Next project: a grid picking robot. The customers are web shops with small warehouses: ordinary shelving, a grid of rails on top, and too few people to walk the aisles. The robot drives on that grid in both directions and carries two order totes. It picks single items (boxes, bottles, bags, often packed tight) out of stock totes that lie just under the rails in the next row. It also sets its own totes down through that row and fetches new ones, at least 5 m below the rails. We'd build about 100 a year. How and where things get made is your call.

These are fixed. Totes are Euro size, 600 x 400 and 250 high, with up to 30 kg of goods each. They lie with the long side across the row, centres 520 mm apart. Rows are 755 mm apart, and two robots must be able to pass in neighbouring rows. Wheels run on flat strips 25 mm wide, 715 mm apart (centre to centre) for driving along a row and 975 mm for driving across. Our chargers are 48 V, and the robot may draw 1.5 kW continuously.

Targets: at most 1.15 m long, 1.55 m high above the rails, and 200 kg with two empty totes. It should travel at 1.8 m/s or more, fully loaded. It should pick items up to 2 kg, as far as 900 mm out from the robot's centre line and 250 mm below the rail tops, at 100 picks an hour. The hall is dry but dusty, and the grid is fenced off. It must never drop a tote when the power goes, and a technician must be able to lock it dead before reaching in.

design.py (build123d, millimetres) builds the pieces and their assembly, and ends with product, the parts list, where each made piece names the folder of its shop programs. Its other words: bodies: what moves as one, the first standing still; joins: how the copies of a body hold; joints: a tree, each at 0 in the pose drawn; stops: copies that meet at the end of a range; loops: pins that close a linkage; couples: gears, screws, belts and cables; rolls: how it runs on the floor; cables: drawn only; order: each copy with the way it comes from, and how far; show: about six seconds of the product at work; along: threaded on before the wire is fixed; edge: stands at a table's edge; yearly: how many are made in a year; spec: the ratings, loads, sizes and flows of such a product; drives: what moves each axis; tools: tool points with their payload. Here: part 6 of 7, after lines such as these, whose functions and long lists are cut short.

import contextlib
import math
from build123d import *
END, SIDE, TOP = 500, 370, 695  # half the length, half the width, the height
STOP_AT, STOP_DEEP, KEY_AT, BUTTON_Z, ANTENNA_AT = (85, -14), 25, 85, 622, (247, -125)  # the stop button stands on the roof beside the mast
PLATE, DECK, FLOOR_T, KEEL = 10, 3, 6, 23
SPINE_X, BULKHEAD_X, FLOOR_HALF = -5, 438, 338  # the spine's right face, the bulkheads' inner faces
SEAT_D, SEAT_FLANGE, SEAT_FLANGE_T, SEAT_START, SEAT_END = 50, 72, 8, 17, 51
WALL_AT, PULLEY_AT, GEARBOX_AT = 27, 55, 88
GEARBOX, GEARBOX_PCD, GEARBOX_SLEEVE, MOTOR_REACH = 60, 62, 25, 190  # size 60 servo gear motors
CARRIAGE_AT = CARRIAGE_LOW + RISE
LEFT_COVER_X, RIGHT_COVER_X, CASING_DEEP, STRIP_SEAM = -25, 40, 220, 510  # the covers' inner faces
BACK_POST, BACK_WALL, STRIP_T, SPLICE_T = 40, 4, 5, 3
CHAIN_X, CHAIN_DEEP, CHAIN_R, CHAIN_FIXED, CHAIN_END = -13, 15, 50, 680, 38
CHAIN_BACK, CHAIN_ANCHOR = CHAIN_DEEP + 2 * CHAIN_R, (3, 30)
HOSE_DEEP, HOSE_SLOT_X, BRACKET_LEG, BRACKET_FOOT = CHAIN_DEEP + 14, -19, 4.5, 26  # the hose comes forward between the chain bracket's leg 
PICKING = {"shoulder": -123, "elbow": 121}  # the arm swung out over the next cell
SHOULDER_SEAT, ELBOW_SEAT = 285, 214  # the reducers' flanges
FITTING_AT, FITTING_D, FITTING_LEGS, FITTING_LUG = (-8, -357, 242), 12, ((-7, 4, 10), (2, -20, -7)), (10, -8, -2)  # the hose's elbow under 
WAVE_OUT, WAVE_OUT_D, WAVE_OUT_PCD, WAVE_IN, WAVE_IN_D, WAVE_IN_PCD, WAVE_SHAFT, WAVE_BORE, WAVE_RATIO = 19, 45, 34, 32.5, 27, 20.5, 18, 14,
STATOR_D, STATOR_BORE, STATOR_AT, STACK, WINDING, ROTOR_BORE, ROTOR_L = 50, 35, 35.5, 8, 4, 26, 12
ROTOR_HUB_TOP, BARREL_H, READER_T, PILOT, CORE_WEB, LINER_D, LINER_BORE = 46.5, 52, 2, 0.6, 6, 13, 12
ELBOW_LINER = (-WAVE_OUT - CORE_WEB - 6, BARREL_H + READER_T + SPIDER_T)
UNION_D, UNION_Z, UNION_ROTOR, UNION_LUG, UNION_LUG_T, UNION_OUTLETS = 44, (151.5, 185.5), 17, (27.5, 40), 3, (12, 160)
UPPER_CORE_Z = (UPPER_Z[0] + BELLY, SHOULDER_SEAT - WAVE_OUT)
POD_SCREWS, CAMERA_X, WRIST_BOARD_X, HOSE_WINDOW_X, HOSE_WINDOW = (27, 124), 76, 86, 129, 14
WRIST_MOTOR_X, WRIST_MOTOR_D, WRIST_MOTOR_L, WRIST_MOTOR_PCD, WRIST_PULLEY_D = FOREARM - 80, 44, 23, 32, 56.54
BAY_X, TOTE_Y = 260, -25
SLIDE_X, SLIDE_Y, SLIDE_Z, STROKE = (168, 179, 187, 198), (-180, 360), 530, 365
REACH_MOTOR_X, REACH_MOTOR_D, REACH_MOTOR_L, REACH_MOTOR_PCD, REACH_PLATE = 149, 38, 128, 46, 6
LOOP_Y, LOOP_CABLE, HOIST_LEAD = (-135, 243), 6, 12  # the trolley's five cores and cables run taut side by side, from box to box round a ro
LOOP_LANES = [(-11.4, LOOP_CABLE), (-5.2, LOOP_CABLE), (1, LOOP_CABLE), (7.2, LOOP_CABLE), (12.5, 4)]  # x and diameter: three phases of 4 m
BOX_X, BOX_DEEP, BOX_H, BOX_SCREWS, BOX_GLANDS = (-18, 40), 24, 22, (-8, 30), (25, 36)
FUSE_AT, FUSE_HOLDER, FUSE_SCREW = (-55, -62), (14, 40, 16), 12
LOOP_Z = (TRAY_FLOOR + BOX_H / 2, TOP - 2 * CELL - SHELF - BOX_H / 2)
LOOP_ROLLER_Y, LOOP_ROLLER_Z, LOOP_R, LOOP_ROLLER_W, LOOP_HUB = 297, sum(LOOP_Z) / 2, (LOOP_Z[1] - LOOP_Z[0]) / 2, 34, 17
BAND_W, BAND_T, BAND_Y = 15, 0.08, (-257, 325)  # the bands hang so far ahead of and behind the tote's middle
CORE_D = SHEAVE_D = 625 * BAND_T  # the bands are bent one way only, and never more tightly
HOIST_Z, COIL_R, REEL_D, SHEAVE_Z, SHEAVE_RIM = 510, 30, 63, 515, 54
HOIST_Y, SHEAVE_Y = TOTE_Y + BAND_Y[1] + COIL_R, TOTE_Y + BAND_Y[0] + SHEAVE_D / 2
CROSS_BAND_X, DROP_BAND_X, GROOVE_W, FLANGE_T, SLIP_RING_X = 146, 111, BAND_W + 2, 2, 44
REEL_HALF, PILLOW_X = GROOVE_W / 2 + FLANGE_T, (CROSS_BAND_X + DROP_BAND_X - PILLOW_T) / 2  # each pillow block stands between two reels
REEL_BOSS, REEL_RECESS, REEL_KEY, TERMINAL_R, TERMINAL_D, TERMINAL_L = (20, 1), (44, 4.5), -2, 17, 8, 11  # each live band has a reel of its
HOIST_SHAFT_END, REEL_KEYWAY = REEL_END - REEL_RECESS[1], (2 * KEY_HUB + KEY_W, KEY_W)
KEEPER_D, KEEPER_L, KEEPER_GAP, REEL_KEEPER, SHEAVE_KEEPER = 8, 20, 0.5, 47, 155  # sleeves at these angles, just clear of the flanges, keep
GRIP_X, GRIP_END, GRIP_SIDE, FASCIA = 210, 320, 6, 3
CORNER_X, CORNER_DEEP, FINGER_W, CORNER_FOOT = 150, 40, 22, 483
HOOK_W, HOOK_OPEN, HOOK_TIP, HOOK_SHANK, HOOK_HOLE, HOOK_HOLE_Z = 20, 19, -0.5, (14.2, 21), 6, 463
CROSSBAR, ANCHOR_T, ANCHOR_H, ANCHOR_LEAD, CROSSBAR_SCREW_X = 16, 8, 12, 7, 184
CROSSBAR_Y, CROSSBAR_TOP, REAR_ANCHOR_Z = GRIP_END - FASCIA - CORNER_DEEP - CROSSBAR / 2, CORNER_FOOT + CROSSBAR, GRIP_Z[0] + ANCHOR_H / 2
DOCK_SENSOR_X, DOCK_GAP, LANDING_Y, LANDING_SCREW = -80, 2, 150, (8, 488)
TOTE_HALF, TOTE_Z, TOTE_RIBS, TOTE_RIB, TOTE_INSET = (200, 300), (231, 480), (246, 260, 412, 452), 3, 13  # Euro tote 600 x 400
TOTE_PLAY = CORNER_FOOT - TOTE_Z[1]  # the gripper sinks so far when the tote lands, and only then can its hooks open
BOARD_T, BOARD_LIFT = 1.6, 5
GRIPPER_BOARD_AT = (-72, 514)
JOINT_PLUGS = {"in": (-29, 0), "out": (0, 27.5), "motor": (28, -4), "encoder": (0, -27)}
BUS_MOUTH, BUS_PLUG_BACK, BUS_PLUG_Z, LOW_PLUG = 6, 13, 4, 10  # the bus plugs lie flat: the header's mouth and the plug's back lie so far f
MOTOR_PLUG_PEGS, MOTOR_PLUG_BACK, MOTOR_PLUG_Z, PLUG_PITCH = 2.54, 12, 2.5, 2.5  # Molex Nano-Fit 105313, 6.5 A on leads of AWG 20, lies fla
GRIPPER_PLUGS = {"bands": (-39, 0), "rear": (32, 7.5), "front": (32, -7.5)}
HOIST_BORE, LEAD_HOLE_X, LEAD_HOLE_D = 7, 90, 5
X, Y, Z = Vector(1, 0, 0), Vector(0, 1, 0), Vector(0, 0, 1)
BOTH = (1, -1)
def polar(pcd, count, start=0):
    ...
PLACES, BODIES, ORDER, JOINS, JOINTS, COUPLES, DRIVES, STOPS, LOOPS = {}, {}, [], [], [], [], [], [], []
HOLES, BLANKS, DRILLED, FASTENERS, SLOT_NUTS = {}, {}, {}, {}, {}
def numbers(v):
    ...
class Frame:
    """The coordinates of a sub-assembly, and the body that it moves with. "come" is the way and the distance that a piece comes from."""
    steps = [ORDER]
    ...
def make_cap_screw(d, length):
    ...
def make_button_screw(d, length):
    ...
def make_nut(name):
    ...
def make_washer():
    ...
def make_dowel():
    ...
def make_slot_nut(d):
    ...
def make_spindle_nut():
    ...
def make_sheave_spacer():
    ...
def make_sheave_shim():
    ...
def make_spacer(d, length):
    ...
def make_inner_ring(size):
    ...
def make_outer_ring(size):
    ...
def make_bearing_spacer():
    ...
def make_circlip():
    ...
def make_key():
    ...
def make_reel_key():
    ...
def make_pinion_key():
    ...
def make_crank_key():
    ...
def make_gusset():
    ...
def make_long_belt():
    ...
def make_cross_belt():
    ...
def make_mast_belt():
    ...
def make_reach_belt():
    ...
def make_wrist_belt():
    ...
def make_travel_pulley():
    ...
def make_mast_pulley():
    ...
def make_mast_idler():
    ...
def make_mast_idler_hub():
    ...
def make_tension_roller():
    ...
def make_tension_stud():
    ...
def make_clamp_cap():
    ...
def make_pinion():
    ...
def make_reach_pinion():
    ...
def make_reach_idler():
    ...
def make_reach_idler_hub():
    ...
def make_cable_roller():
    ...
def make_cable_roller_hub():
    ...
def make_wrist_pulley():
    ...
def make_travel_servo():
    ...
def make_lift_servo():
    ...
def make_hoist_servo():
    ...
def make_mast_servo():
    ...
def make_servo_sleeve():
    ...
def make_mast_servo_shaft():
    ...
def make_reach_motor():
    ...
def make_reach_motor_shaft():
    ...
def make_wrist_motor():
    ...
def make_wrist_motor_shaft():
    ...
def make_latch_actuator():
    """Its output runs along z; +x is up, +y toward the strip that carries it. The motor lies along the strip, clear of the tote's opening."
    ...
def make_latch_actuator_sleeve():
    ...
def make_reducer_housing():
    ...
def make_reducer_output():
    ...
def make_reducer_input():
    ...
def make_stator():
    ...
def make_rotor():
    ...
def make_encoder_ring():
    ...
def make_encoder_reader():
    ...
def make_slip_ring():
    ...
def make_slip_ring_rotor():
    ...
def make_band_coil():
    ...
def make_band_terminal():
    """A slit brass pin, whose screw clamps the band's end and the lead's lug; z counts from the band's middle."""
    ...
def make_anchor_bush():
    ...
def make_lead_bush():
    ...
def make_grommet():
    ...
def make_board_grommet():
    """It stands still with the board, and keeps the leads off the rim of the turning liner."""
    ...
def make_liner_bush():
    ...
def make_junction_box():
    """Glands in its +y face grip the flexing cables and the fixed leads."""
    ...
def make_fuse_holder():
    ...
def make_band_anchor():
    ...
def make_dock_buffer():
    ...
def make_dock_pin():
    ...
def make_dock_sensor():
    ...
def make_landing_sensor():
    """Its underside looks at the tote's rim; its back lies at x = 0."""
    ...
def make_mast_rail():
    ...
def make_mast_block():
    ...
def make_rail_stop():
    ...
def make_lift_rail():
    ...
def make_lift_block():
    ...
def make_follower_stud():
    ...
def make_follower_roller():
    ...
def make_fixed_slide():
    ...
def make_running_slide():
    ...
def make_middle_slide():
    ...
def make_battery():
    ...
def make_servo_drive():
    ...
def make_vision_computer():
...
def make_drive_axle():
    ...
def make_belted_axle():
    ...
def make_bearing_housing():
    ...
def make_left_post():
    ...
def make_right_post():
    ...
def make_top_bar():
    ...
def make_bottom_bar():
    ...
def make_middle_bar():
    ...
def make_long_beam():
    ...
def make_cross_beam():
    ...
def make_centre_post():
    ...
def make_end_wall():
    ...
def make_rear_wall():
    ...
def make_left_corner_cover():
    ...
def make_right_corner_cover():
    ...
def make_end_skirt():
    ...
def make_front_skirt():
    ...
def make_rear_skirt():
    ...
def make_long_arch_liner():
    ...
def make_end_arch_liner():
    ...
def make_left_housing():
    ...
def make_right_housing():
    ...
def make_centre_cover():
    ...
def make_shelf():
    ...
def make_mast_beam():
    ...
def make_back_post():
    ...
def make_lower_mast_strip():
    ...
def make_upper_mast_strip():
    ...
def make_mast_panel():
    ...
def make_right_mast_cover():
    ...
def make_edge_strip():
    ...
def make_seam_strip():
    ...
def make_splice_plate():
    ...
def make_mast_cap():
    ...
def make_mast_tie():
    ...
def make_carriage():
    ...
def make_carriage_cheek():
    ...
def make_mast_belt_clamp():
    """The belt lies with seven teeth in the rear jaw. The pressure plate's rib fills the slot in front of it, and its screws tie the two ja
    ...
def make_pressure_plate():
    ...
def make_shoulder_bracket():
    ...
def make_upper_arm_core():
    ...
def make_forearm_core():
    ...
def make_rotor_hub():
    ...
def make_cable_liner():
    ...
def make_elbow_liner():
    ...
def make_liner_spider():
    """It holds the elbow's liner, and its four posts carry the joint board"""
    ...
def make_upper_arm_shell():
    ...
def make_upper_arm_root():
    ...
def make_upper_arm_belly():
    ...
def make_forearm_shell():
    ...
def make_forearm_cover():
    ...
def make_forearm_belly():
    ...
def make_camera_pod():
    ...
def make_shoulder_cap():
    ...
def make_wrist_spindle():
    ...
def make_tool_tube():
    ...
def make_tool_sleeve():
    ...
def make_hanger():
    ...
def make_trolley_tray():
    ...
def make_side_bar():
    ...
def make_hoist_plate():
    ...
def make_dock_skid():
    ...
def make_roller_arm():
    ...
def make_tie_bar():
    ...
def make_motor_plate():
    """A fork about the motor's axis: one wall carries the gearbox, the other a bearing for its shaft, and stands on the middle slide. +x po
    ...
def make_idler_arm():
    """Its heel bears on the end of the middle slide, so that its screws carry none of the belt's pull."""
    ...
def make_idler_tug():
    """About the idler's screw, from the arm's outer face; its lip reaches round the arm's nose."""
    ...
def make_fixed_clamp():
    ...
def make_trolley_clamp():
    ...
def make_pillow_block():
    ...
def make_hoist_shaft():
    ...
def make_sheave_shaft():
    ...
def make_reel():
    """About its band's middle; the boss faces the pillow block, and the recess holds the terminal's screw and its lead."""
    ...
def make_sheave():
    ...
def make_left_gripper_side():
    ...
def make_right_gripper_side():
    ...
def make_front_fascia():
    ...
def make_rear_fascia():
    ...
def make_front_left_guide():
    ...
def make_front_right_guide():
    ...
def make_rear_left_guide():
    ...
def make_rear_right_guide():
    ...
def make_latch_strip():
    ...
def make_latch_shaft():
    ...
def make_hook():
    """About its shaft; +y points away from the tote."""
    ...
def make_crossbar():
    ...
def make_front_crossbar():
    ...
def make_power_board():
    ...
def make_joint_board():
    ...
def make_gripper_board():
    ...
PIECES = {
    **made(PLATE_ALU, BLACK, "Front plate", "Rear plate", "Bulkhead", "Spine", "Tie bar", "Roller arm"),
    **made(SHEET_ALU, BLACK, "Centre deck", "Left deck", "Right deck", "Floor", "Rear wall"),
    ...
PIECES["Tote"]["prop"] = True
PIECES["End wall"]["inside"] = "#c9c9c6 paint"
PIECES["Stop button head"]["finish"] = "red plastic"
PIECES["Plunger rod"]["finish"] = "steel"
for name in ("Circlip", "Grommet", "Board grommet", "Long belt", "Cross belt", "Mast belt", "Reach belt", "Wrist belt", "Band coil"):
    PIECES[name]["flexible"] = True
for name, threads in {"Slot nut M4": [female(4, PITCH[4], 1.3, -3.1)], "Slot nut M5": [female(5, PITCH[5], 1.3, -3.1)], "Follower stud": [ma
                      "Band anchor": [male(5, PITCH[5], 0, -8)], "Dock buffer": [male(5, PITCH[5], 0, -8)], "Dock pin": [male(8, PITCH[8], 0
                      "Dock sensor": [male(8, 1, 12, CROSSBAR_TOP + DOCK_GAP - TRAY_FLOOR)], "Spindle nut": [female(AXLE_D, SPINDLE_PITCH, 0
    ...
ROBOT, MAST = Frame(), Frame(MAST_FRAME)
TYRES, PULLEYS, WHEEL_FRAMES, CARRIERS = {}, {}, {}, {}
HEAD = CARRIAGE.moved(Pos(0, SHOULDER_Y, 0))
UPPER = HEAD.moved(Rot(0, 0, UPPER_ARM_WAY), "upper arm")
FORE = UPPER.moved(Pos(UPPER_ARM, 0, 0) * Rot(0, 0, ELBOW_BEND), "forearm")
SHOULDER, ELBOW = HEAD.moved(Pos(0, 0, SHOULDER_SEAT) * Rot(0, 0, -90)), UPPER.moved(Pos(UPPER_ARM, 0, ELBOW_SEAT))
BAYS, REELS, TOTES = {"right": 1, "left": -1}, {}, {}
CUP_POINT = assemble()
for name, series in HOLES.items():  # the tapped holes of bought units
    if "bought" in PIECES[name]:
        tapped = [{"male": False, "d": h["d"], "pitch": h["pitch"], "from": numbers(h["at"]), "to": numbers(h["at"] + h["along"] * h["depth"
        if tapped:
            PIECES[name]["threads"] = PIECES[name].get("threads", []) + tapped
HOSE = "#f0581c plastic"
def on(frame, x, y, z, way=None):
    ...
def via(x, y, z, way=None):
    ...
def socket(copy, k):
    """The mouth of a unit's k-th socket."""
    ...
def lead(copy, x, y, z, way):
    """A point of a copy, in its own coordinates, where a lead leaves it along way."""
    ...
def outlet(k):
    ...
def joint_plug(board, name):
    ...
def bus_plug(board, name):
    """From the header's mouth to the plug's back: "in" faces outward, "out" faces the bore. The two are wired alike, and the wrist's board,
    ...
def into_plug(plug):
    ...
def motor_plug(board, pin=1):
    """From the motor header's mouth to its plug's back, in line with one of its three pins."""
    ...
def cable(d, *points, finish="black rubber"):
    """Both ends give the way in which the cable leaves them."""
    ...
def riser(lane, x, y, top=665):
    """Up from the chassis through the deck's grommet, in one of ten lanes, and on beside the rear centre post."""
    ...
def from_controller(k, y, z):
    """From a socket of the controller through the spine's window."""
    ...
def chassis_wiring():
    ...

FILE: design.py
def top_wiring():
    stop, key = lead("Stop button-1", 0, 10.5, 6 - STOP_DEEP, Y), lead("Key switch-1", 0, 0, -47, -Z)
    return [
        cable(7, outlet(3), via(90, -5, 62), via(33, 30, 85), *riser(9, 32, 62), via(70, 28, 672, X), via(125, 8, 672, X), socket("Servo drive-4", 0)),
        cable(7, outlet(4), via(100, 4, 68), via(24, 35, 95), *riser(3, -20, 86), via(-65, 35, 686, -X), via(-340, 6, 686, -X), socket("Servo drive-5", 0)),
        cable(4, *from_controller(10, 36, 80), *riser(8, 25, 52), via(65, 16, 682, X), via(150, 14, 684, X), socket("Servo drive-4", 1)),
        cable(4, *from_controller(11, 44, 80), *riser(2, -12, 92), via(-65, 45, 678, -X), via(-320, 16, 682, -X), socket("Servo drive-5", 1)),
        cable(5, *from_controller(6, 32, 88), *riser(4, -32, 80), via(-75, 10, 672, -X), via(-242, -14, 672, -X), socket("Vision computer-1", 2)),
        cable(4, *from_controller(7, 40, 88), *riser(1, 38, 88, 610), via(62, 90, 604, X), key),
        cable(4, *from_controller(8, 48, 88), *riser(0, 38, 78), via(62, 56, 688, X - Y), via(STOP_AT[0], 26, 688, -Y), stop),
        cable(4, socket("Vision computer-1", 1), via(-192, -12, 664, X), via(-60, -12, 668, X), via(5, -12, 645, X), via(70, -12, 665, X), via(125, -12, 667, X), socket("Radio-1", 2)),
        cable(3, socket("Radio-1", 0), via(225, -20, 668, X), via(ANTENNA_AT[0], -80, 664, -Y), lead("Antenna-1", 0, 0, -14, -Z)),
    ]


def gripper_wiring(name, hand, n):
    """The leads keep to the sides and to the crossbars, out of the tote's opening."""
    grip, over, face = Frame(Pos(hand * BAY_X, TOTE_Y, 0), f"{name} gripper"), CROSSBAR_TOP + 3, CROSSBAR_Y - CROSSBAR / 2 - 2.5
    level, sensor, strip = CORNER_FOOT + ANCHOR_H / 2, GRIP_X - GRIP_SIDE - 7, GRIP_END - FASCIA - STRIP_T
    plug = lambda which: lead(f"Gripper board-{n}", *GRIPPER_PLUGS[which], BOARD_T + LOW_PLUG, Z)
    motor = lambda k: lead(f"Latch actuator-{k}", 5, 17, 12, Z)

    def to_plug(s, z, which):
        """Along the rear crossbar's face at height z, then over it and under the tray, between the dock pin, the sensor and the junction box."""
        x = GRIPPER_BOARD_AT[0] + {"bands": -29, "rear": 20, "front": 26}[which]
        rise = [on(grip, x + 6, 287.5, 512, Z + X * 0.3)] * (which == "rear")
        return [on(grip, x + s * 26, face, z, -X * s), on(grip, x + s * 7, face + 3, over, Y * 0.7 - X * s + Z * 0.5), on(grip, x, CROSSBAR_Y + 9, over, Y), *rise, plug(which)]

    def round_corner(s, z, which):
        return [on(grip, s * 194, face - 22, z, Y), on(grip, s * 172, face, z, -X * s), *to_plug(s, z, which)]

    lines = [cable(3, motor(2 * n - 1), on(grip, -5, 302, 498, -X), on(grip, -24, 289, 507, Z - X), plug("rear")),
             cable(3, motor(2 * n), on(grip, -22, -298, 501, X + Y), on(grip, 30, -CROSSBAR_Y, over, X), on(grip, 140, -263, over, X + Y * 0.15), on(grip, 168, -255, 500, X + Y * 0.6),
                   on(grip, 191, -215, 499, Y), *round_corner(1, 497, "front"))]
    for s in BOTH:
        x = s * (DROP_BAND_X - ANCHOR_LEAD)
        inside = [on(grip, x, strip - 1, REAR_ANCHOR_Z, -Y), on(grip, x, 302, 493, Z - Y * 0.5)]
        onward = [on(grip, x - 2, 286, 501, -Y), on(grip, x - 6, 268, over, -Y - X * 0.5), on(grip, 70, face, 497, -X), *to_plug(1, 491, "bands")] if s > 0 else [on(grip, x, 288, 504, Z - Y * 0.3), plug("bands")]
        lines.append(cable(2, on(grip, x, GRIP_END, REAR_ANCHOR_Z, -Y), *inside, *onward))
        lines.append(cable(2, on(grip, s * (CROSS_BAND_X + BAND_W / 2 + 1), BAND_Y[0], level, X * s), on(grip, s * 195, -205, 496, Y), on(grip, s * 195, 175, 496, Y), *round_corner(s, 494, "bands")))
        lines.append(cable(2, on(grip, s * sensor, 14 - LANDING_Y, level, Y), on(grip, s * 199, -80, 496, Y), on(grip, s * 199, 175, 496, Y), *round_corner(s, 488.5, "front")))
        lines.append(cable(2, on(grip, s * sensor, LANDING_Y + 14, level, Y), *round_corner(s, 486, "rear")))
    return lines


def bay_wiring(name, hand, n):
    bay = ROBOT.moved(Pos(hand * BAY_X, 0, 0))
    stage, trolley, grip, shaft = (bay.moved(body=f"{name} {body}") for body in ("stage", "trolley", "gripper", "hoist"))
    amplifier, z, (front, rear) = f"Servo drive-{3 + n}", HOIST_Z, (TOTE_Y + y for y in BAND_Y)
    (lower, upper), (near, box), (thick, thin) = LOOP_Z, (y + BOX_DEEP / 2 for y in LOOP_Y), BOX_GLANDS
    fuse = lambda s: lead(f"Fuse holder-{n}", 0, -s * FUSE_HOLDER[1] / 2, FUSE_HOLDER[2] / 2, -Y * s)

    def loop(x):
        """From the box under the shelf round the stage's roller to the trolley's box."""
        return [on(bay, x, near, upper, Y), *(on(stage, x, LOOP_ROLLER_Y + b, LOOP_ROLLER_Z + a, Vector(0, a, -b).normalized()) for a, b in polar(2 * LOOP_R, 8)[:5]), on(trolley, x, box, lower, Y)]

    lines = [
        cable(HOIST_LEAD, socket(amplifier, 3), on(bay, -34, 0, 656, -Y - Z * 0.9), on(bay, -31, -42, upper, -Y), on(bay, -thick, near, upper, Y)),
        cable(4, socket(amplifier, 2), on(bay, -59, 2, 657, -Y - Z * 0.8), fuse(1)),
        cable(4, fuse(-1), on(bay, -thin, near, upper, Y)),
        *(cable(d, *loop(x)) for x, d in LOOP_LANES),
        cable(HOIST_LEAD, on(trolley, thick, box, lower, Y), on(trolley, thick, 276, lower, Y), on(trolley, thick, 314, 488, -Z), lead(f"Hoist servo-{n}", MOTOR_REACH - 24, 0, GEARBOX + 7, -X)),
        cable(4, on(trolley, thin, box, lower, Y), on(trolley, thin + 2, 290, lower + 1, Y + X * 0.3), lead(f"Slip ring-{n}", 11, 19.05, 5, X + Y * 1.73)),
        cable(3, lead(f"Dock sensor-{n}", 0, 0, 18, Z), on(trolley, DOCK_SENSOR_X + 11, LOOP_Y[1], 543, X), on(trolley, BOX_X[0], LOOP_Y[1], lower, -X)),
        # the reach motor's lead is coiled, and stretches either way from the middle of the stroke
        cable(5, socket(amplifier, 4), on(bay, hand * 50, 8, 682, X * hand), on(bay, hand * 85, 0, 650, -Z), on(bay, hand * 40, 90, 582, Y), on(stage, hand * 36, 240, 570, Y),
              lead(f"Reach motor-{n}", -REACH_MOTOR_D / 2, 0, 15 - REACH_MOTOR_L, -X)),
    ]
    slope = Vector(0, SHEAVE_Y - HOIST_Y, SHEAVE_Z + SHEAVE_D / 2 - z - COIL_R).normalized()
    round_sheave = lambda x, way: on(trolley, x, SHEAVE_Y + way.Z * SHEAVE_D / 2, SHEAVE_Z - way.Y * SHEAVE_D / 2, way)
    under = lambda x, r, way, off=0: on(shaft, x, HOIST_Y + off, z - r, way)
    from_ring = lambda off: under(SLIP_RING_X + 34, 12.5, X, off)
    into_shaft = lambda s, off: [from_ring(off), under(LEAD_HOLE_X + s * 0.6, 7.5, Z, off), under(LEAD_HOLE_X + s * 0.6, 4, Z, off), under(LEAD_HOLE_X + s * 5, 0, X * s, off)]
    inner, outer = DROP_BAND_X - REEL_HALF + REEL_RECESS[1] - 3, HOIST_SHAFT_END
    for s in BOTH:
        x = s * DROP_BAND_X
        lines.append(cable(1, on(trolley, x, rear, z, -Z), on(grip, x, rear, REAR_ANCHOR_Z + ANCHOR_H / 2, Z), finish="steel"))
        x = s * CROSS_BAND_X
        lines.append(cable(1, on(trolley, x, HOIST_Y + slope.Z * COIL_R, z - slope.Y * COIL_R, slope), *(round_sheave(x, way) for way in (slope, (-Y - Z).normalized(), -Z)),
                           on(grip, x, front, CORNER_FOOT + ANCHOR_H, Z), finish="steel"))
        # from the slip ring through the shaft to each reel's terminal
        lines.append(cable(1.2, *into_shaft(s, 0.7), under(s * (outer - 1), 0, X * s), under(s * (outer + 3.5), 6, -Z), under(s * (outer + 1.5), TERMINAL_R - 2.75, Z)))
        across = [from_ring(0)] if s > 0 else [*into_shaft(s, -0.7), under(4 - LEAD_HOLE_X, 0, -X), under(-LEAD_HOLE_X, 4, -Z), under(-LEAD_HOLE_X, 8, -Z)]
        lines.append(cable(1.2, *across, under(s * inner, TERMINAL_R, -X * s, 2)))
    return lines + gripper_wiring(name, hand, n)

def arm_wiring():
    slide, top, low = MAST.moved(Pos(0, 0, CARRIAGE_AT), "carriage"), CARRIAGE_AT + CHAIN_END + 4, UPPER_CORE_Z[0]
    chain = lambda inside: [on(MAST, CHAIN_X, CHAIN_BACK - inside, CHAIN_FIXED, Z), on(MAST, CHAIN_X, CHAIN_BACK - inside, top, Z),
                            on(MAST, CHAIN_X, CHAIN_DEEP + CHAIN_R, top + CHAIN_R - inside, -Y), on(MAST, CHAIN_X, CHAIN_DEEP + inside, top, -Z)]
    into_chain = lambda x, y: [via(CHAIN_X + x, y - 142, 680, Z), on(MAST, CHAIN_X + x, CHAIN_BACK + y, CHAIN_FIXED - CHAIN_ANCHOR[1], Z), on(MAST, CHAIN_X + x, CHAIN_BACK + y, CHAIN_FIXED, -Z)]
    bracket = on(slide, -22, -15, CHAIN_END, Z)
    into_cap = [bracket, on(HEAD, -22, 92, 355.5, -Y), on(HEAD, -20, 55, 355.5, -Y)]
    down_shoulder = lambda x, y: [on(SHOULDER, x, y, 56, -Z), on(UPPER, -1.5, y, SHOULDER_SEAT - WAVE_OUT - CORE_WEB - 1, -Z)]
    along_upper = lambda y: [on(UPPER, 22, y, low + 4, X), on(UPPER, 255, y, low + 8, X), on(UPPER, 297, y, 268, Z + X * 0.5)]
    down_elbow = lambda x, y: [on(ELBOW, x, y, 56, -Z), on(ELBOW, x, y, ELBOW_LINER[0], Z)]  # to the rotary joint's rotor
    aside, level = UNION_OUTLETS
    union = lambda s: on(FORE, math.sqrt(UNION_D ** 2 / 4 - aside ** 2), s * aside, level, X)
    fitting = [lead("Hose elbow-1", *leg, Vector(leg).normalized()) for leg in FITTING_LEGS]
    lines = [
        cable(4, outlet(5), via(120, 8, 95), via(16, 42, 100), *riser(6, -16, 66, 620), via(-16, 20, 628, -Y), via(-15, -100, 630, -Y), *into_chain(-2.4, -1.4)),
        cable(4, *from_controller(12, 52, 80), *riser(7, -11, 58, 620), via(-11, 15, 635, -Y), via(-11, -100, 637, -Y), *into_chain(2.4, -1.4)),
        cable(3, socket("Vision computer-1", 0), via(-152, -10, 664, X), via(-50, -70, 664, X - Y), via(-15, -115, 660, -Y), *into_chain(0, 2.8)),
        cable(12, *chain(0), on(slide, CHAIN_X, CHAIN_DEEP, CHAIN_END, Z), finish="black plastic"),
        cable(4.5, *into_cap[:2], on(HEAD, -20, 75, 355.5, -Y), on(HEAD, -5, 53, 353, X * 0.7 - Y - Z * 0.2), *into_plug(bus_plug(1, "in"))),
        cable(4.5, *bus_plug(1, "out"), on(SHOULDER, 0, 7, 65.5, -Y), *down_shoulder(0, -2.8), *along_upper(8), *into_plug(bus_plug(2, "in"))),
        cable(4.5, *bus_plug(2, "out"), on(ELBOW, 1, 8, 65.5, -Y), *down_elbow(2.2, -2.3)),
        cable(4.5, union(1), on(FORE, WRIST_BOARD_X - 22, -2, 166, X), on(FORE, WRIST_BOARD_X, -3, 180, Z + X * 0.2), *into_plug(bus_plug(3, "out"))),
        cable(1.5, *(lead("Joint board-3", JOINT_PLUGS["in"][0] - out, y, BOARD_T + BUS_PLUG_Z, way) for out, y, way in ((BUS_MOUTH, 2.5, -X), (BUS_PLUG_BACK + 3, 0, -Y), (BUS_MOUTH, -2.5, -X)))),  # the bus's terminator
        cable(3, *motor_plug(3), on(FORE, HOSE_WINDOW_X - 8, 19, 194, X + Z), on(FORE, HOSE_WINDOW_X - 1, 9, 197, -Y - Z * 0.4), on(FORE, HOSE_WINDOW_X - 1, 4, 176, -Z),
              on(FORE, WRIST_MOTOR_X - WRIST_MOTOR_D / 2, 3, 162, -X)),
        cable(2, joint_plug(3, "encoder"), on(FORE, WRIST_BOARD_X + 14, -24, 202, X), on(FORE, HOSE_WINDOW_X + 3, -4, 188, -Z), on(FORE, HOSE_WINDOW_X + 3, -4, 172, -Z),
              on(FORE, WRIST_MOTOR_X - WRIST_MOTOR_D / 2, -3, 158, -X)),
        cable(3, lead("Camera-1", 0, 0, 0, Z), on(FORE, 58, -10, 160, -X), union(-1)),
        cable(3, *into_cap, on(SHOULDER, -14, -8, 73, X), *down_shoulder(0, 2.8), *along_upper(-8), on(ELBOW, -12, -8, 75, X), *down_elbow(2.4, 2.4)),
        cable(6, lead("Vacuum pump-1", 48, 0, 93, Z), via(-140, -170, 140), via(-60, 20, 110), via(-15, 58, 88, X), *riser(5, -24, 72, 600), via(-20, 20, 612, -Y), via(-14, -110, 615, -Y),
              via(CHAIN_X, -151, 660, Z), via(CHAIN_X, -151, 697, Z), *chain(HOSE_DEEP - CHAIN_DEEP), on(slide, CHAIN_X, HOSE_DEEP, CHAIN_END, -Z), on(slide, CHAIN_X, HOSE_DEEP, BRACKET_FOOT, -Z),
              on(slide, HOSE_SLOT_X, 3, -5, -Y - Z * 0.3), on(slide, HOSE_SLOT_X, -19, -28, -Z - Y * 0.6), fitting[0], finish=HOSE),
        cable(6, fitting[1], on(HEAD, -4, 24, 229.5, -Y), on(UPPER, -2, 0, 241, Z + X * 0.5), on(UPPER, 30, 0, low + 12, X), *along_upper(0)[1:],
              on(ELBOW, -21, 0, 77, X), on(ELBOW, -2.6, 0, 58.5, -Z), down_elbow(-2.6, 0)[1], finish=HOSE),
        cable(6, on(FORE, UNION_D / 2 + 8, 0, level, X), on(FORE, HOSE_WINDOW_X - 25, 0, 159, X), on(FORE, HOSE_WINDOW_X, -2, 180, Z), on(FORE, WRIST_MOTOR_X, 0, 200, X),
              lead("Swivel banjo-1", -24, 0, 8, -X), finish=HOSE),
    ]
    for n, joint in ((1, SHOULDER), (2, ELBOW)):
        for k in range(3):  # one lead of AWG 20 for each phase
            y = 1.8 * (1 - k)
            lines.append(cable(1.5, on(joint, STATOR_D / 2 - 1.6, y, STATOR_AT + STACK + WINDING / 2 + 0.5, X), on(joint, 29, y, 51, Z), on(joint, 34, y, 56.3, X), on(joint, 38.5, y + 4, 61, Z + Y),
                               on(joint, 34, 14 + y, 68, Y - X), on(joint, JOINT_PLUGS["motor"][0] + (k - 1) * PLUG_PITCH, 17, 65, -Y - Z), *into_plug(motor_plug(n, k))))
        lines.append(cable(1, on(joint, 0, -31, BARREL_H + READER_T, Z), on(joint, 0, -38, 62, Z), on(joint, 0, -32, 75, Y), joint_plug(n, "encoder")))
    return lines


product = {
    "name": "Grid picking robot",
    "yearly": 100,
    "pieces": {**PIECES, **FASTENERS},
    "bodies": BODIES,
    "joins": JOINS,
    "joints": JOINTS,
    "stops": STOPS,
    "loops": LOOPS,
    "couples": COUPLES,
    "drives": DRIVES,
    "tools": [{"on": "Plunger rod-1", "at": numbers(CUP_POINT), "payload_kg": 2},  # the arm's rating; the cup holds 2.8 kg
              *({"on": TOTES[name], "at": [hand * BAY_X, TOTE_Y, TOTE_RIBS[0]], "payload_kg": 30} for name, hand in BAYS.items())],
    "rolls": {"along": [1, 0, 0], "wheels": [[name, tyre] for name, tyre in TYRES.items() if "cross" not in name], "driven_by": "front right wheel"},
    "edge": [0, -1, SIDE],  # it stands on the grid's rails, beside an open shaft; the controller lets one telescope out at a time, at a standstill and with the long wheels down
    #   48 V battery, 100 A, 80 A fuse in the pack: through one pole of the isolator to the contactor; 10 A auxiliary outlet: through its other pole
    #     to the converter, so that away from a charger the isolator leaves nothing live. It is charged through the contacts under the floor; each charger's lead has an isolator of its own.
    #   48 V drives, 60 A peak: contactor to power board, whose six fused outlets feed drive 3 (12 A peak, 20 A fuse), drives 2 and 1 (14 A, 20 A fuse),
    #     drives 4 and 5 (17 A, 25 A fuse) and the arm (5 A, 7.5 A fuse). It never hoists while it travels.
    #   24 V, 12.5 A, converter to controller: code readers, tote sensors, pump and valve, contactor coil, vision computer, radio and the four buses.
    #   Three buses carry 24 V, CAN and safe torque off: to drives 3, 2 and 1 in a row, to drive 4, to drive 5. The fourth carries the arm's 24 V and CAN.
    #   Each servo's one cable carries phases, brake and encoder. A hoist's (14 A, 17 A peak) is 12 mm thick, with cores of 4 mm2, and lies still on both sides of the
    #     telescope; between the two junction boxes each phase is a single flexing core of 6 mm, bent on 9.5 diameters.
    # Drive 1: rear left wheel, left cross wheel. Drive 2: front right wheel, right cross wheel. Drive 3: mast, wheel lift.
    # Drives 4 and 5: hoist, dock sensor and reach motor of the right and the left bay. From them 24 V and a CAN line of its own, at 50 kbit/s, run on
    #   through a 2 A fuse under the shelf (a short at the gripper draws 10 A, the actuators 0.7 A), the slip ring, the reels' terminals and the four bands
    #   (2.4 ohm there and back) to the gripper board. That runs both latch actuators, and reads their open
    #   and shut switches and the four landing sensors. The hooks move only when all four report the rim; the hoist stops when its torque falls
    #   to that of slack bands, and the telescope moves only while the dock sensor sees the crossbar.
    # Joint boards 1, 2, 3: shoulder, elbow and wrist with their encoders, on one cable of 48 V, 24 V and CAN through the chain and the hollow joints;
    #   a terminator sits in the last board's free socket. Shoulder and elbow draw 3.4 A, 5.6 A at their peak, through plugs of 6.5 A and three leads of AWG 20.
    # The camera's lead and the vacuum hose take the same way; plugs pass the liners before the hose goes in. At the elbow all three end on both sides of the
    #   rotary joint. At the shoulder they are of torsion grade, laid straight at mid-range and free over 0.42 m inside the upper arm: 260 degrees a metre.
    # Stop button and key switch are two-channel inputs of the controller, which brakes all axes along their ramps and after 0.9 s drops the contactor
    #   and the drives' safe torque off; the spring brakes then close. The joint boards stay on the 24 V, keep their count and short their motors' phases,
    #   which holds the arm's upright axes. The robot works inside the grid's fence, whose gates stop it over the radio.
    "cables": [*chassis_wiring(), *top_wiring(), *bay_wiring("right", 1, 1), *bay_wiring("left", -1, 2), *arm_wiring()],
    "order": ORDER,
    "show": [{"move": PICKING, "seconds": 0.7},
             {"move": {"mast": -1080, "plunger": 5}, "seconds": 1.1},
             {"move": {"mast": 0, "plunger": 0}, "seconds": 1.1},
             {"move": {"left reach": 200, "shoulder": -113, "elbow": 52, "wrist": 90}, "seconds": 0.7},
             {"move": {"mast": -450}, "seconds": 0.5},
             {"move": {"mast": 0}, "seconds": 0.5},
             {"move": {"left reach": 0, "shoulder": 0, "elbow": 0, "wrist": 0}, "seconds": 0.7},
             {"move": {"right reach": STROKE}, "seconds": 1.2},
             {"move": {"right hoist": 900, "right tote": TOTE_PLAY}, "seconds": 0.5},
             {"move": {"right rear latch": HOOK_OPEN, "right front latch": HOOK_OPEN}, "seconds": 0.4},
             {"move": {"right rear latch": 0, "right front latch": 0}, "seconds": 0.4},
             {"move": {"right hoist": 0, "right tote": 0}, "seconds": 0.5},
             {"move": {"right reach": 0}, "seconds": 1.2},
             {"move": {"wheel lift": 90}, "seconds": 0.3},
             {"move": {"roll": 505}, "seconds": 1}],
    "spec": {"grams": 154600, "size": [2 * END + 4, None, None], "volts": 48, "watts": 1500},
}

if __name__ == "__main__":
    assembly = Compound(children=[
        *[at * part for part in [make_front_plate()] for at in PLACES["Front plate"]],  # Front plate
        *[at * part for part in [make_rear_plate()] for at in PLACES["Rear plate"]],  # Rear plate
        *[at * part for part in [make_bulkhead()] for at in PLACES["Bulkhead"]],  # Bulkhead
        *[at * part for part in [make_spine()] for at in PLACES["Spine"]],  # Spine
        *[at * part for part in [make_tie_bar()] for at in PLACES["Tie bar"]],  # Tie bar
        *[at * part for part in [make_roller_arm()] for at in PLACES["Roller arm"]],  # Roller arm
        *[at * part for part in [make_centre_deck()] for at in PLACES["Centre deck"]],  # Centre deck
        *[at * part for part in [make_left_deck()] for at in PLACES["Left deck"]],  # Left deck
        *[at * part for part in [make_right_deck()] for at in PLACES["Right deck"]],  # Right deck
        *[at * part for part in [make_floor()] for at in PLACES["Floor"]],  # Floor
        *[at * part for part in [make_rear_wall()] for at in PLACES["Rear wall"]],  # Rear wall
        *[at * part for part in [make_trolley_tray()] for at in PLACES["Trolley tray"]],  # Trolley tray
        *[at * part for part in [make_side_bar()] for at in PLACES["Side bar"]],  # Side bar
        *[at * part for part in [make_hoist_plate()] for at in PLACES["Hoist plate"]],  # Hoist plate
        *[at * part for part in [make_mast_tie()] for at in PLACES["Mast tie"]],  # Mast tie
        *[at * part for part in [make_hanger()] for at in PLACES["Hanger"]],  # Hanger
        *[at * part for part in [make_idler_arm()] for at in PLACES["Idler arm"]],  # Idler arm
        *[at * part for part in [make_idler_tug()] for at in PLACES["Idler tug"]],  # Idler tug
        *[at * part for part in [make_trolley_clamp()] for at in PLACES["Trolley clamp"]],  # Trolley clamp
        *[at * part for part in [make_wheel_beam()] for at in PLACES["Wheel beam"]],  # Wheel beam
        *[at * part for part in [make_drive_axle()] for at in PLACES["Drive axle"]],  # Drive axle
        *[at * part for part in [make_belted_axle()] for at in PLACES["Belted axle"]],  # Belted axle
        *[at * part for part in [make_crank()] for at in PLACES["Crank"]],  # Crank
        *[at * part for part in [make_sheave_shaft()] for at in PLACES["Sheave shaft"]],  # Sheave shaft
        *[at * part for part in [make_lift_shaft()] for at in PLACES["Lift shaft"]],  # Lift shaft
        *[at * part for part in [make_hoist_shaft()] for at in PLACES["Hoist shaft"]],  # Hoist shaft
        *[at * part for part in [make_latch_shaft()] for at in PLACES["Latch shaft"]],  # Latch shaft
        *[at * part for part in [make_wheel_hub()] for at in PLACES["Wheel hub"]],  # Wheel hub
        *[at * part for part in [make_bearing_housing()] for at in PLACES["Bearing housing"]],  # Bearing housing
        *[at * part for part in [make_carriage()] for at in PLACES["Carriage"]],  # Carriage
        *[at * part for part in [make_mast_belt_clamp()] for at in PLACES["Mast belt clamp"]],  # Mast belt clamp
        *[at * part for part in [make_shoulder_bracket()] for at in PLACES["Shoulder bracket"]],  # Shoulder bracket
        *[at * part for part in [make_upper_arm_core()] for at in PLACES["Upper arm core"]],  # Upper arm core
        *[at * part for part in [make_forearm_core()] for at in PLACES["Forearm core"]],  # Forearm core
        *[at * part for part in [make_rotor_hub()] for at in PLACES["Rotor hub"]],  # Rotor hub
        *[at * part for part in [make_wrist_spindle()] for at in PLACES["Wrist spindle"]],  # Wrist spindle
        *[at * part for part in [make_tool_tube()] for at in PLACES["Tool tube"]],  # Tool tube
        *[at * part for part in [make_pillow_block()] for at in PLACES["Pillow block"]],  # Pillow block
        *[at * part for part in [make_lift_housing()] for at in PLACES["Lift housing"]],  # Lift housing
        *[at * part for part in [make_motor_plate()] for at in PLACES["Motor plate"]],  # Motor plate
        *[at * part for part in [make_fixed_clamp()] for at in PLACES["Fixed clamp"]],  # Fixed clamp
        *[at * part for part in [make_pressure_plate()] for at in PLACES["Pressure plate"]],  # Pressure plate
        *[at * part for part in [make_hook()] for at in PLACES["Hook"]],  # Hook
        *[at * part for part in [make_crossbar()] for at in PLACES["Crossbar"]],  # Crossbar
        *[at * part for part in [make_front_crossbar()] for at in PLACES["Front crossbar"]],  # Front crossbar
        *[at * part for part in [make_latch_strip()] for at in PLACES["Latch strip"]],  # Latch strip
        *[at * part for part in [make_seam_strip()] for at in PLACES["Seam strip"]],  # Seam strip
        *[at * part for part in [make_splice_plate()] for at in PLACES["Splice plate"]],  # Splice plate
        *[at * part for part in [make_reel()] for at in PLACES["Reel"]],  # Reel
        *[at * part for part in [make_sheave()] for at in PLACES["Sheave"]],  # Sheave
        *[at * part for part in [make_carriage_cheek()] for at in PLACES["Carriage cheek"]],  # Carriage cheek
        *[at * part for part in [make_cable_liner()] for at in PLACES["Cable liner"]],  # Cable liner
        *[at * part for part in [make_elbow_liner()] for at in PLACES["Elbow liner"]],  # Elbow liner
        *[at * part for part in [make_tyre()] for at in PLACES["Tyre"]],  # Tyre
        *[at * part for part in [make_left_post()] for at in PLACES["Left post"]],  # Left post
        *[at * part for part in [make_right_post()] for at in PLACES["Right post"]],  # Right post
        *[at * part for part in [make_top_bar()] for at in PLACES["Top bar"]],  # Top bar
        *[at * part for part in [make_bottom_bar()] for at in PLACES["Bottom bar"]],  # Bottom bar
        *[at * part for part in [make_middle_bar()] for at in PLACES["Middle bar"]],  # Middle bar
        *[at * part for part in [make_long_beam()] for at in PLACES["Long beam"]],  # Long beam
        *[at * part for part in [make_cross_beam()] for at in PLACES["Cross beam"]],  # Cross beam
        *[at * part for part in [make_centre_post()] for at in PLACES["Centre post"]],  # Centre post
        *[at * part for part in [make_mast_beam()] for at in PLACES["Mast beam"]],  # Mast beam
        *[at * part for part in [make_back_post()] for at in PLACES["Back post"]],  # Back post
        *[at * part for part in [make_end_wall()] for at in PLACES["End wall"]],  # End wall
        *[at * part for part in [make_lower_mast_strip()] for at in PLACES["Lower mast strip"]],  # Lower mast strip
        *[at * part for part in [make_upper_mast_strip()] for at in PLACES["Upper mast strip"]],  # Upper mast strip
        *[at * part for part in [make_mast_panel()] for at in PLACES["Mast panel"]],  # Mast panel
        *[at * part for part in [make_right_mast_cover()] for at in PLACES["Right mast cover"]],  # Right mast cover
        *[at * part for part in [make_edge_strip()] for at in PLACES["Edge strip"]],  # Edge strip
        *[at * part for part in [make_end_skirt()] for at in PLACES["End skirt"]],  # End skirt
        *[at * part for part in [make_front_skirt()] for at in PLACES["Front skirt"]],  # Front skirt
        *[at * part for part in [make_rear_skirt()] for at in PLACES["Rear skirt"]],  # Rear skirt
        *[at * part for part in [make_left_corner_cover()] for at in PLACES["Left corner cover"]],  # Left corner cover
        *[at * part for part in [make_right_corner_cover()] for at in PLACES["Right corner cover"]],  # Right corner cover
        *[at * part for part in [make_left_housing()] for at in PLACES["Left housing"]],  # Left housing
        *[at * part for part in [make_right_housing()] for at in PLACES["Right housing"]],  # Right housing
        *[at * part for part in [make_centre_cover()] for at in PLACES["Centre cover"]],  # Centre cover
        *[at * part for part in [make_front_fascia()] for at in PLACES["Front fascia"]],  # Front fascia
        *[at * part for part in [make_rear_fascia()] for at in PLACES["Rear fascia"]],  # Rear fascia
        *[at * part for part in [make_left_gripper_side()] for at in PLACES["Left gripper side"]],  # Left gripper side
        *[at * part for part in [make_right_gripper_side()] for at in PLACES["Right gripper side"]],  # Right gripper side
        *[at * part for part in [make_shelf()] for at in PLACES["Shelf"]],  # Shelf
        *[at * part for part in [make_long_arch_liner()] for at in PLACES["Long arch liner"]],  # Long arch liner
        *[at * part for part in [make_end_arch_liner()] for at in PLACES["End arch liner"]],  # End arch liner
        *[at * part for part in [make_mast_cap()] for at in PLACES["Mast cap"]],  # Mast cap
        *[at * part for part in [make_dock_skid()] for at in PLACES["Dock skid"]],  # Dock skid
        *[at * part for part in [make_front_left_guide()] for at in PLACES["Front left guide"]],  # Front left guide
        *[at * part for part in [make_front_right_guide()] for at in PLACES["Front right guide"]],  # Front right guide
        *[at * part for part in [make_rear_left_guide()] for at in PLACES["Rear left guide"]],  # Rear left guide
        *[at * part for part in [make_rear_right_guide()] for at in PLACES["Rear right guide"]],  # Rear right guide
        *[at * part for part in [make_shoulder_cap()] for at in PLACES["Shoulder cap"]],  # Shoulder cap
        *[at * part for part in [make_upper_arm_shell()] for at in PLACES["Upper arm shell"]],  # Upper arm shell
        *[at * part for part in [make_upper_arm_root()] for at in PLACES["Upper arm root"]],  # Upper arm root
        *[at * part for part in [make_upper_arm_belly()] for at in PLACES["Upper arm belly"]],  # Upper arm belly
        *[at * part for part in [make_forearm_shell()] for at in PLACES["Forearm shell"]],  # Forearm shell
        *[at * part for part in [make_forearm_cover()] for at in PLACES["Forearm cover"]],  # Forearm cover
        *[at * part for part in [make_forearm_belly()] for at in PLACES["Forearm belly"]],  # Forearm belly
        *[at * part for part in [make_camera_pod()] for at in PLACES["Camera pod"]],  # Camera pod
        *[at * part for part in [make_tool_sleeve()] for at in PLACES["Tool sleeve"]],  # Tool sleeve
        *[at * part for part in [make_liner_spider()] for at in PLACES["Liner spider"]],  # Liner spider
        *[at * part for part in [make_power_board()] for at in PLACES["Power board"]],  # Power board
        *[at * part for part in [make_joint_board()] for at in PLACES["Joint board"]],  # Joint board
        *[at * part for part in [make_gripper_board()] for at in PLACES["Gripper board"]],  # Gripper board
        *[at * part for part in [make_inner_ring(6004)] for at in PLACES["Bearing 6004 inner ring"]],  # Bearing 6004 inner ring
        *[at * part for part in [make_outer_ring(6004)] for at in PLACES["Bearing 6004 outer ring"]],  # Bearing 6004 outer ring
        *[at * part for part in [make_inner_ring(6002)] for at in PLACES["Bearing 6002 inner ring"]],  # Bearing 6002 inner ring
        *[at * part for part in [make_outer_ring(6002)] for at in PLACES["Bearing 6002 outer ring"]],  # Bearing 6002 outer ring
        *[at * part for part in [make_inner_ring(6202)] for at in PLACES["Bearing 6202 inner ring"]],  # Bearing 6202 inner ring
        *[at * part for part in [make_outer_ring(6202)] for at in PLACES["Bearing 6202 outer ring"]],  # Bearing 6202 outer ring
        *[at * part for part in [make_inner_ring(6800)] for at in PLACES["Bearing 6800 inner ring"]],  # Bearing 6800 inner ring
        *[at * part for part in [make_outer_ring(6800)] for at in PLACES["Bearing 6800 outer ring"]],  # Bearing 6800 outer ring
        *[at * part for part in [make_inner_ring(6804)] for at in PLACES["Bearing 6804 inner ring"]],  # Bearing 6804 inner ring
        *[at * part for part in [make_outer_ring(6804)] for at in PLACES["Bearing 6804 outer ring"]],  # Bearing 6804 outer ring
        *[at * part for part in [make_nut("Nut M4")] for at in PLACES["Nut M4"]],  # Nut M4
        *[at * part for part in [make_nut("Lock nut M3")] for at in PLACES["Lock nut M3"]],  # Lock nut M3
        *[at * part for part in [make_nut("Lock nut M5")] for at in PLACES["Lock nut M5"]],  # Lock nut M5
        *[at * part for part in [make_nut("Sensor nut")] for at in PLACES["Sensor nut"]],  # Sensor nut
        *[at * part for part in [make_dowel()] for at in PLACES["Dowel"]],  # Dowel
        *[at * part for part in [make_washer()] for at in PLACES["Washer"]],  # Washer
        *[at * part for part in [make_slot_nut(4)] for at in PLACES["Slot nut M4"]],  # Slot nut M4
        *[at * part for part in [make_slot_nut(5)] for at in PLACES["Slot nut M5"]],  # Slot nut M5
        *[at * part for part in [make_gusset()] for at in PLACES["Gusset"]],  # Gusset
        *[at * part for part in [make_spacer(3, BOARD_LIFT)] for at in PLACES["Board spacer"]],  # Board spacer
        *[at * part for part in [make_spacer(4, SPINE_X - LEFT_COVER_X - SPLICE_T)] for at in PLACES["Cover spacer"]],  # Cover spacer
        *[at * part for part in [make_spacer(4, SPINE_X - LEFT_COVER_X)] for at in PLACES["Strip spacer"]],  # Strip spacer
        *[at * part for part in [make_spacer(4, KEEPER_L)] for at in PLACES["Reel keeper"]],  # Reel keeper
        *[at * part for part in [make_spacer(4, KEEPER_L)] for at in PLACES["Sheave keeper"]],  # Sheave keeper
        *[at * part for part in [make_spacer(5, GEARBOX_AT - WALL_AT - PLATE - SEAT_FLANGE_T)] for at in PLACES["Servo spacer"]],  # Servo spacer
        *[at * part for part in [make_bearing_spacer()] for at in PLACES["Bearing spacer"]],  # Bearing spacer
        *[at * part for part in [make_sheave_spacer()] for at in PLACES["Sheave spacer"]],  # Sheave spacer
        *[at * part for part in [make_sheave_shim()] for at in PLACES["Sheave shim"]],  # Sheave shim
        *[at * part for part in [make_spindle_nut()] for at in PLACES["Spindle nut"]],  # Spindle nut
        *[at * part for part in [make_circlip()] for at in PLACES["Circlip"]],  # Circlip
        *[at * part for part in [make_key()] for at in PLACES["Key"]],  # Key
        *[at * part for part in [make_reel_key()] for at in PLACES["Reel key"]],  # Reel key
        *[at * part for part in [make_pinion_key()] for at in PLACES["Pinion key"]],  # Pinion key
        *[at * part for part in [make_crank_key()] for at in PLACES["Crank key"]],  # Crank key
        *[at * part for part in [make_travel_pulley()] for at in PLACES["Travel pulley"]],  # Travel pulley
        *[at * part for part in [make_mast_pulley()] for at in PLACES["Mast pulley"]],  # Mast pulley
        *[at * part for part in [make_mast_idler()] for at in PLACES["Mast idler"]],  # Mast idler
        *[at * part for part in [make_mast_idler_hub()] for at in PLACES["Mast idler hub"]],  # Mast idler hub
        *[at * part for part in [make_tension_roller()] for at in PLACES["Tension roller"]],  # Tension roller
        *[at * part for part in [make_tension_stud()] for at in PLACES["Tension stud"]],  # Tension stud
        *[at * part for part in [make_pinion()] for at in PLACES["Pinion"]],  # Pinion
        *[at * part for part in [make_reach_pinion()] for at in PLACES["Reach pinion"]],  # Reach pinion
        *[at * part for part in [make_reach_idler()] for at in PLACES["Reach idler"]],  # Reach idler
        *[at * part for part in [make_reach_idler_hub()] for at in PLACES["Reach idler hub"]],  # Reach idler hub
        *[at * part for part in [make_cable_roller()] for at in PLACES["Cable roller"]],  # Cable roller
        *[at * part for part in [make_cable_roller_hub()] for at in PLACES["Cable roller hub"]],  # Cable roller hub
        *[at * part for part in [make_wrist_pulley()] for at in PLACES["Wrist pulley"]],  # Wrist pulley
        *[at * part for part in [make_long_belt()] for at in PLACES["Long belt"]],  # Long belt
        *[at * part for part in [make_cross_belt()] for at in PLACES["Cross belt"]],  # Cross belt
        *[at * part for part in [make_mast_belt()] for at in PLACES["Mast belt"]],  # Mast belt
        *[at * part for part in [make_reach_belt()] for at in PLACES["Reach belt"]],  # Reach belt
        *[at * part for part in [make_wrist_belt()] for at in PLACES["Wrist belt"]],  # Wrist belt
        *[at * part for part in [make_clamp_cap()] for at in PLACES["Clamp cap"]],  # Clamp cap
        *[at * part for part in [make_travel_servo()] for at in PLACES["Travel servo"]],  # Travel servo
        *[at * part for part in [make_servo_sleeve()] for at in PLACES["Travel servo sleeve"]],  # Travel servo sleeve
        *[at * part for part in [make_lift_servo()] for at in PLACES["Lift servo"]],  # Lift servo
        *[at * part for part in [make_servo_sleeve()] for at in PLACES["Lift servo sleeve"]],  # Lift servo sleeve
        *[at * part for part in [make_hoist_servo()] for at in PLACES["Hoist servo"]],  # Hoist servo
        *[at * part for part in [make_servo_sleeve()] for at in PLACES["Hoist servo sleeve"]],  # Hoist servo sleeve
        *[at * part for part in [make_mast_servo()] for at in PLACES["Mast servo"]],  # Mast servo
        *[at * part for part in [make_mast_servo_shaft()] for at in PLACES["Mast servo shaft"]],  # Mast servo shaft
        *[at * part for part in [make_reach_motor()] for at in PLACES["Reach motor"]],  # Reach motor
        *[at * part for part in [make_reach_motor_shaft()] for at in PLACES["Reach motor shaft"]],  # Reach motor shaft
        *[at * part for part in [make_wrist_motor()] for at in PLACES["Wrist motor"]],  # Wrist motor
        *[at * part for part in [make_wrist_motor_shaft()] for at in PLACES["Wrist motor shaft"]],  # Wrist motor shaft
        *[at * part for part in [make_latch_actuator()] for at in PLACES["Latch actuator"]],  # Latch actuator
        *[at * part for part in [make_latch_actuator_sleeve()] for at in PLACES["Latch actuator sleeve"]],  # Latch actuator sleeve
        *[at * part for part in [make_reducer_housing()] for at in PLACES["Reducer housing"]],  # Reducer housing
        *[at * part for part in [make_reducer_output()] for at in PLACES["Reducer output"]],  # Reducer output
        *[at * part for part in [make_reducer_input()] for at in PLACES["Reducer input"]],  # Reducer input
        *[at * part for part in [make_stator()] for at in PLACES["Stator"]],  # Stator
        *[at * part for part in [make_rotor()] for at in PLACES["Rotor"]],  # Rotor
        *[at * part for part in [make_encoder_ring()] for at in PLACES["Encoder ring"]],  # Encoder ring
        *[at * part for part in [make_encoder_reader()] for at in PLACES["Encoder reader"]],  # Encoder reader
        *[at * part for part in [make_slip_ring()] for at in PLACES["Slip ring"]],  # Slip ring
        *[at * part for part in [make_slip_ring_rotor()] for at in PLACES["Slip ring rotor"]],  # Slip ring rotor
        *[at * part for part in [make_band_coil()] for at in PLACES["Band coil"]],  # Band coil
        *[at * part for part in [make_band_terminal()] for at in PLACES["Band terminal"]],  # Band terminal
        *[at * part for part in [make_lead_bush()] for at in PLACES["Lead bush"]],  # Lead bush
        *[at * part for part in [make_anchor_bush()] for at in PLACES["Anchor bush"]],  # Anchor bush
        *[at * part for part in [make_grommet()] for at in PLACES["Grommet"]],  # Grommet
        *[at * part for part in [make_board_grommet()] for at in PLACES["Board grommet"]],  # Board grommet
        *[at * part for part in [make_liner_bush()] for at in PLACES["Liner bush"]],  # Liner bush
        *[at * part for part in [make_junction_box()] for at in PLACES["Junction box"]],  # Junction box
        *[at * part for part in [make_fuse_holder()] for at in PLACES["Fuse holder"]],  # Fuse holder
        *[at * part for part in [make_band_anchor()] for at in PLACES["Band anchor"]],  # Band anchor
        *[at * part for part in [make_dock_buffer()] for at in PLACES["Dock buffer"]],  # Dock buffer
        *[at * part for part in [make_dock_pin()] for at in PLACES["Dock pin"]],  # Dock pin
        *[at * part for part in [make_dock_sensor()] for at in PLACES["Dock sensor"]],  # Dock sensor
        *[at * part for part in [make_landing_sensor()] for at in PLACES["Landing sensor"]],  # Landing sensor
        *[at * part for part in [make_mast_rail()] for at in PLACES["Mast rail"]],  # Mast rail
        *[at * part for part in [make_mast_block()] for at in PLACES["Mast block"]],  # Mast block
        *[at * part for part in [make_rail_stop()] for at in PLACES["Rail stop"]],  # Rail stop
        *[at * part for part in [make_lift_rail()] for at in PLACES["Lift rail"]],  # Lift rail
        *[at * part for part in [make_lift_block()] for at in PLACES["Lift block"]],  # Lift block
        *[at * part for part in [make_follower_stud()] for at in PLACES["Follower stud"]],  # Follower stud
        *[at * part for part in [make_follower_roller()] for at in PLACES["Follower roller"]],  # Follower roller
        *[at * part for part in [make_fixed_slide()] for at in PLACES["Fixed slide"]],  # Fixed slide
        *[at * part for part in [make_middle_slide()] for at in PLACES["Middle slide"]],  # Middle slide
        *[at * part for part in [make_running_slide()] for at in PLACES["Running slide"]],  # Running slide
        *[at * part for part in [make_battery()] for at in PLACES["Battery"]],  # Battery
        *[at * part for part in [make_servo_drive()] for at in PLACES["Servo drive"]],  # Servo drive
        *[at * part for part in [make_vision_computer()] for at in PLACES["Vision computer"]],  # Vision computer
        *[at * part for part in [make_controller()] for at in PLACES["Controller"]],  # Controller
        *[at * part for part in [make_radio()] for at in PLACES["Radio"]],  # Radio
        *[at * part for part in [make_converter()] for at in PLACES["Converter"]],  # Converter
        *[at * part for part in [make_contactor()] for at in PLACES["Contactor"]],  # Contactor

        *[at * part for part in [make_isolator()] for at in PLACES["Isolator"]],  # Isolator
        *[at * part for part in [make_vacuum_pump()] for at in PLACES["Vacuum pump"]],  # Vacuum pump
        *[at * part for part in [make_code_reader()] for at in PLACES["Code reader"]],  # Code reader
        *[at * part for part in [make_charge_contacts()] for at in PLACES["Charge contacts"]],  # Charge contacts
        *[at * part for part in [make_tote_sensor()] for at in PLACES["Tote sensor"]],  # Tote sensor
        *[at * part for part in [make_stop_button()] for at in PLACES["Stop button"]],  # Stop button
        *[at * part for part in [make_stop_button_head()] for at in PLACES["Stop button head"]],  # Stop button head
        *[at * part for part in [make_key_switch()] for at in PLACES["Key switch"]],  # Key switch
        *[at * part for part in [make_antenna()] for at in PLACES["Antenna"]],  # Antenna
        *[at * part for part in [make_panel_nut()] for at in PLACES["Panel nut"]],  # Panel nut
        *[at * part for part in [make_camera()] for at in PLACES["Camera"]],  # Camera
        *[at * part for part in [make_chain_bracket()] for at in PLACES["Chain bracket"]],  # Chain bracket
        *[at * part for part in [make_chain_anchor()] for at in PLACES["Chain anchor"]],  # Chain anchor
        *[at * part for part in [make_hose_elbow()] for at in PLACES["Hose elbow"]],  # Hose elbow
        *[at * part for part in [make_rotary_joint()] for at in PLACES["Rotary joint"]],  # Rotary joint
        *[at * part for part in [make_rotary_joint_rotor()] for at in PLACES["Rotary joint rotor"]],  # Rotary joint rotor
        *[at * part for part in [make_swivel_stud()] for at in PLACES["Swivel stud"]],  # Swivel stud
        *[at * part for part in [make_swivel_banjo()] for at in PLACES["Swivel banjo"]],  # Swivel banjo
        *[at * part for part in [make_plunger()] for at in PLACES["Plunger"]],  # Plunger
        *[at * part for part in [make_plunger_rod()] for at in PLACES["Plunger rod"]],  # Plunger rod
        *[at * part for part in [make_cup()] for at in PLACES["Cup"]],  # Cup
        *[at * part for part in [make_tote()] for at in PLACES["Tote"]],  # Tote
        *[at * part for part in [make_button_screw(4, 12)] for at in PLACES["Black screw M4x12"]],  # Black screw M4x12
        *[at * part for part in [make_button_screw(4, 35)] for at in PLACES["Black screw M4x35"]],  # Black screw M4x35
        *[at * part for part in [make_button_screw(4, 6)] for at in PLACES["Black screw M4x6"]],  # Black screw M4x6
        *[at * part for part in [make_button_screw(3, 8)] for at in PLACES["Button screw M3x8"]],  # Button screw M3x8
        *[at * part for part in [make_button_screw(4, 10)] for at in PLACES["Button screw M4x10"]],  # Button screw M4x10
        *[at * part for part in [make_button_screw(4, 12)] for at in PLACES["Button screw M4x12"]],  # Button screw M4x12
        *[at * part for part in [make_button_screw(4, 14)] for at in PLACES["Button screw M4x14"]],  # Button screw M4x14
        *[at * part for part in [make_button_screw(4, 16)] for at in PLACES["Button screw M4x16"]],  # Button screw M4x16
        *[at * part for part in [make_button_screw(4, 30)] for at in PLACES["Button screw M4x30"]],  # Button screw M4x30
        *[at * part for part in [make_button_screw(4, 6)] for at in PLACES["Button screw M4x6"]],  # Button screw M4x6
        *[at * part for part in [make_button_screw(4, 8)] for at in PLACES["Button screw M4x8"]],  # Button screw M4x8
        *[at * part for part in [make_button_screw(5, 12)] for at in PLACES["Button screw M5x12"]],  # Button screw M5x12
        *[at * part for part in [make_button_screw(5, 16)] for at in PLACES["Button screw M5x16"]],  # Button screw M5x16
        *[at * part for part in [make_button_screw(5, 8)] for at in PLACES["Button screw M5x8"]],  # Button screw M5x8
        *[at * part for part in [make_button_screw(6, 20)] for at in PLACES["Button screw M6x20"]],  # Button screw M6x20
        *[at * part for part in [make_cap_screw(3, 10)] for at in PLACES["Cap screw M3x10"]],  # Cap screw M3x10
        *[at * part for part in [make_cap_screw(3, 12)] for at in PLACES["Cap screw M3x12"]],  # Cap screw M3x12
        *[at * part for part in [make_cap_screw(3, 14)] for at in PLACES["Cap screw M3x14"]],  # Cap screw M3x14
        *[at * part for part in [make_cap_screw(3, 16)] for at in PLACES["Cap screw M3x16"]],  # Cap screw M3x16
        *[at * part for part in [make_cap_screw(3, 20)] for at in PLACES["Cap screw M3x20"]],  # Cap screw M3x20
        *[at * part for part in [make_cap_screw(3, 25)] for at in PLACES["Cap screw M3x25"]],  # Cap screw M3x25
        *[at * part for part in [make_cap_screw(4, 10)] for at in PLACES["Cap screw M4x10"]],  # Cap screw M4x10
        *[at * part for part in [make_cap_screw(4, 12)] for at in PLACES["Cap screw M4x12"]],  # Cap screw M4x12
        *[at * part for part in [make_cap_screw(4, 20)] for at in PLACES["Cap screw M4x20"]],  # Cap screw M4x20
        *[at * part for part in [make_cap_screw(4, 25)] for at in PLACES["Cap screw M4x25"]],  # Cap screw M4x25
        *[at * part for part in [make_cap_screw(4, 30)] for at in PLACES["Cap screw M4x30"]],  # Cap screw M4x30
        *[at * part for part in [make_cap_screw(4, 35)] for at in PLACES["Cap screw M4x35"]],  # Cap screw M4x35
        *[at * part for part in [make_cap_screw(4, 8)] for at in PLACES["Cap screw M4x8"]],  # Cap screw M4x8
        *[at * part for part in [make_cap_screw(5, 10)] for at in PLACES["Cap screw M5x10"]],  # Cap screw M5x10
        *[at * part for part in [make_cap_screw(5, 120)] for at in PLACES["Cap screw M5x120"]],  # Cap screw M5x120
        *[at * part for part in [make_cap_screw(5, 16)] for at in PLACES["Cap screw M5x16"]],  # Cap screw M5x16
        *[at * part for part in [make_cap_screw(5, 20)] for at in PLACES["Cap screw M5x20"]],  # Cap screw M5x20
        *[at * part for part in [make_cap_screw(5, 25)] for at in PLACES["Cap screw M5x25"]],  # Cap screw M5x25
        *[at * part for part in [make_cap_screw(5, 35)] for at in PLACES["Cap screw M5x35"]],  # Cap screw M5x35
        *[at * part for part in [make_cap_screw(5, 45)] for at in PLACES["Cap screw M5x45"]],  # Cap screw M5x45
        *[at * part for part in [make_cap_screw(5, 70)] for at in PLACES["Cap screw M5x70"]],  # Cap screw M5x70
        *[at * part for part in [make_cap_screw(6, 25)] for at in PLACES["Cap screw M6x25"]],  # Cap screw M6x25
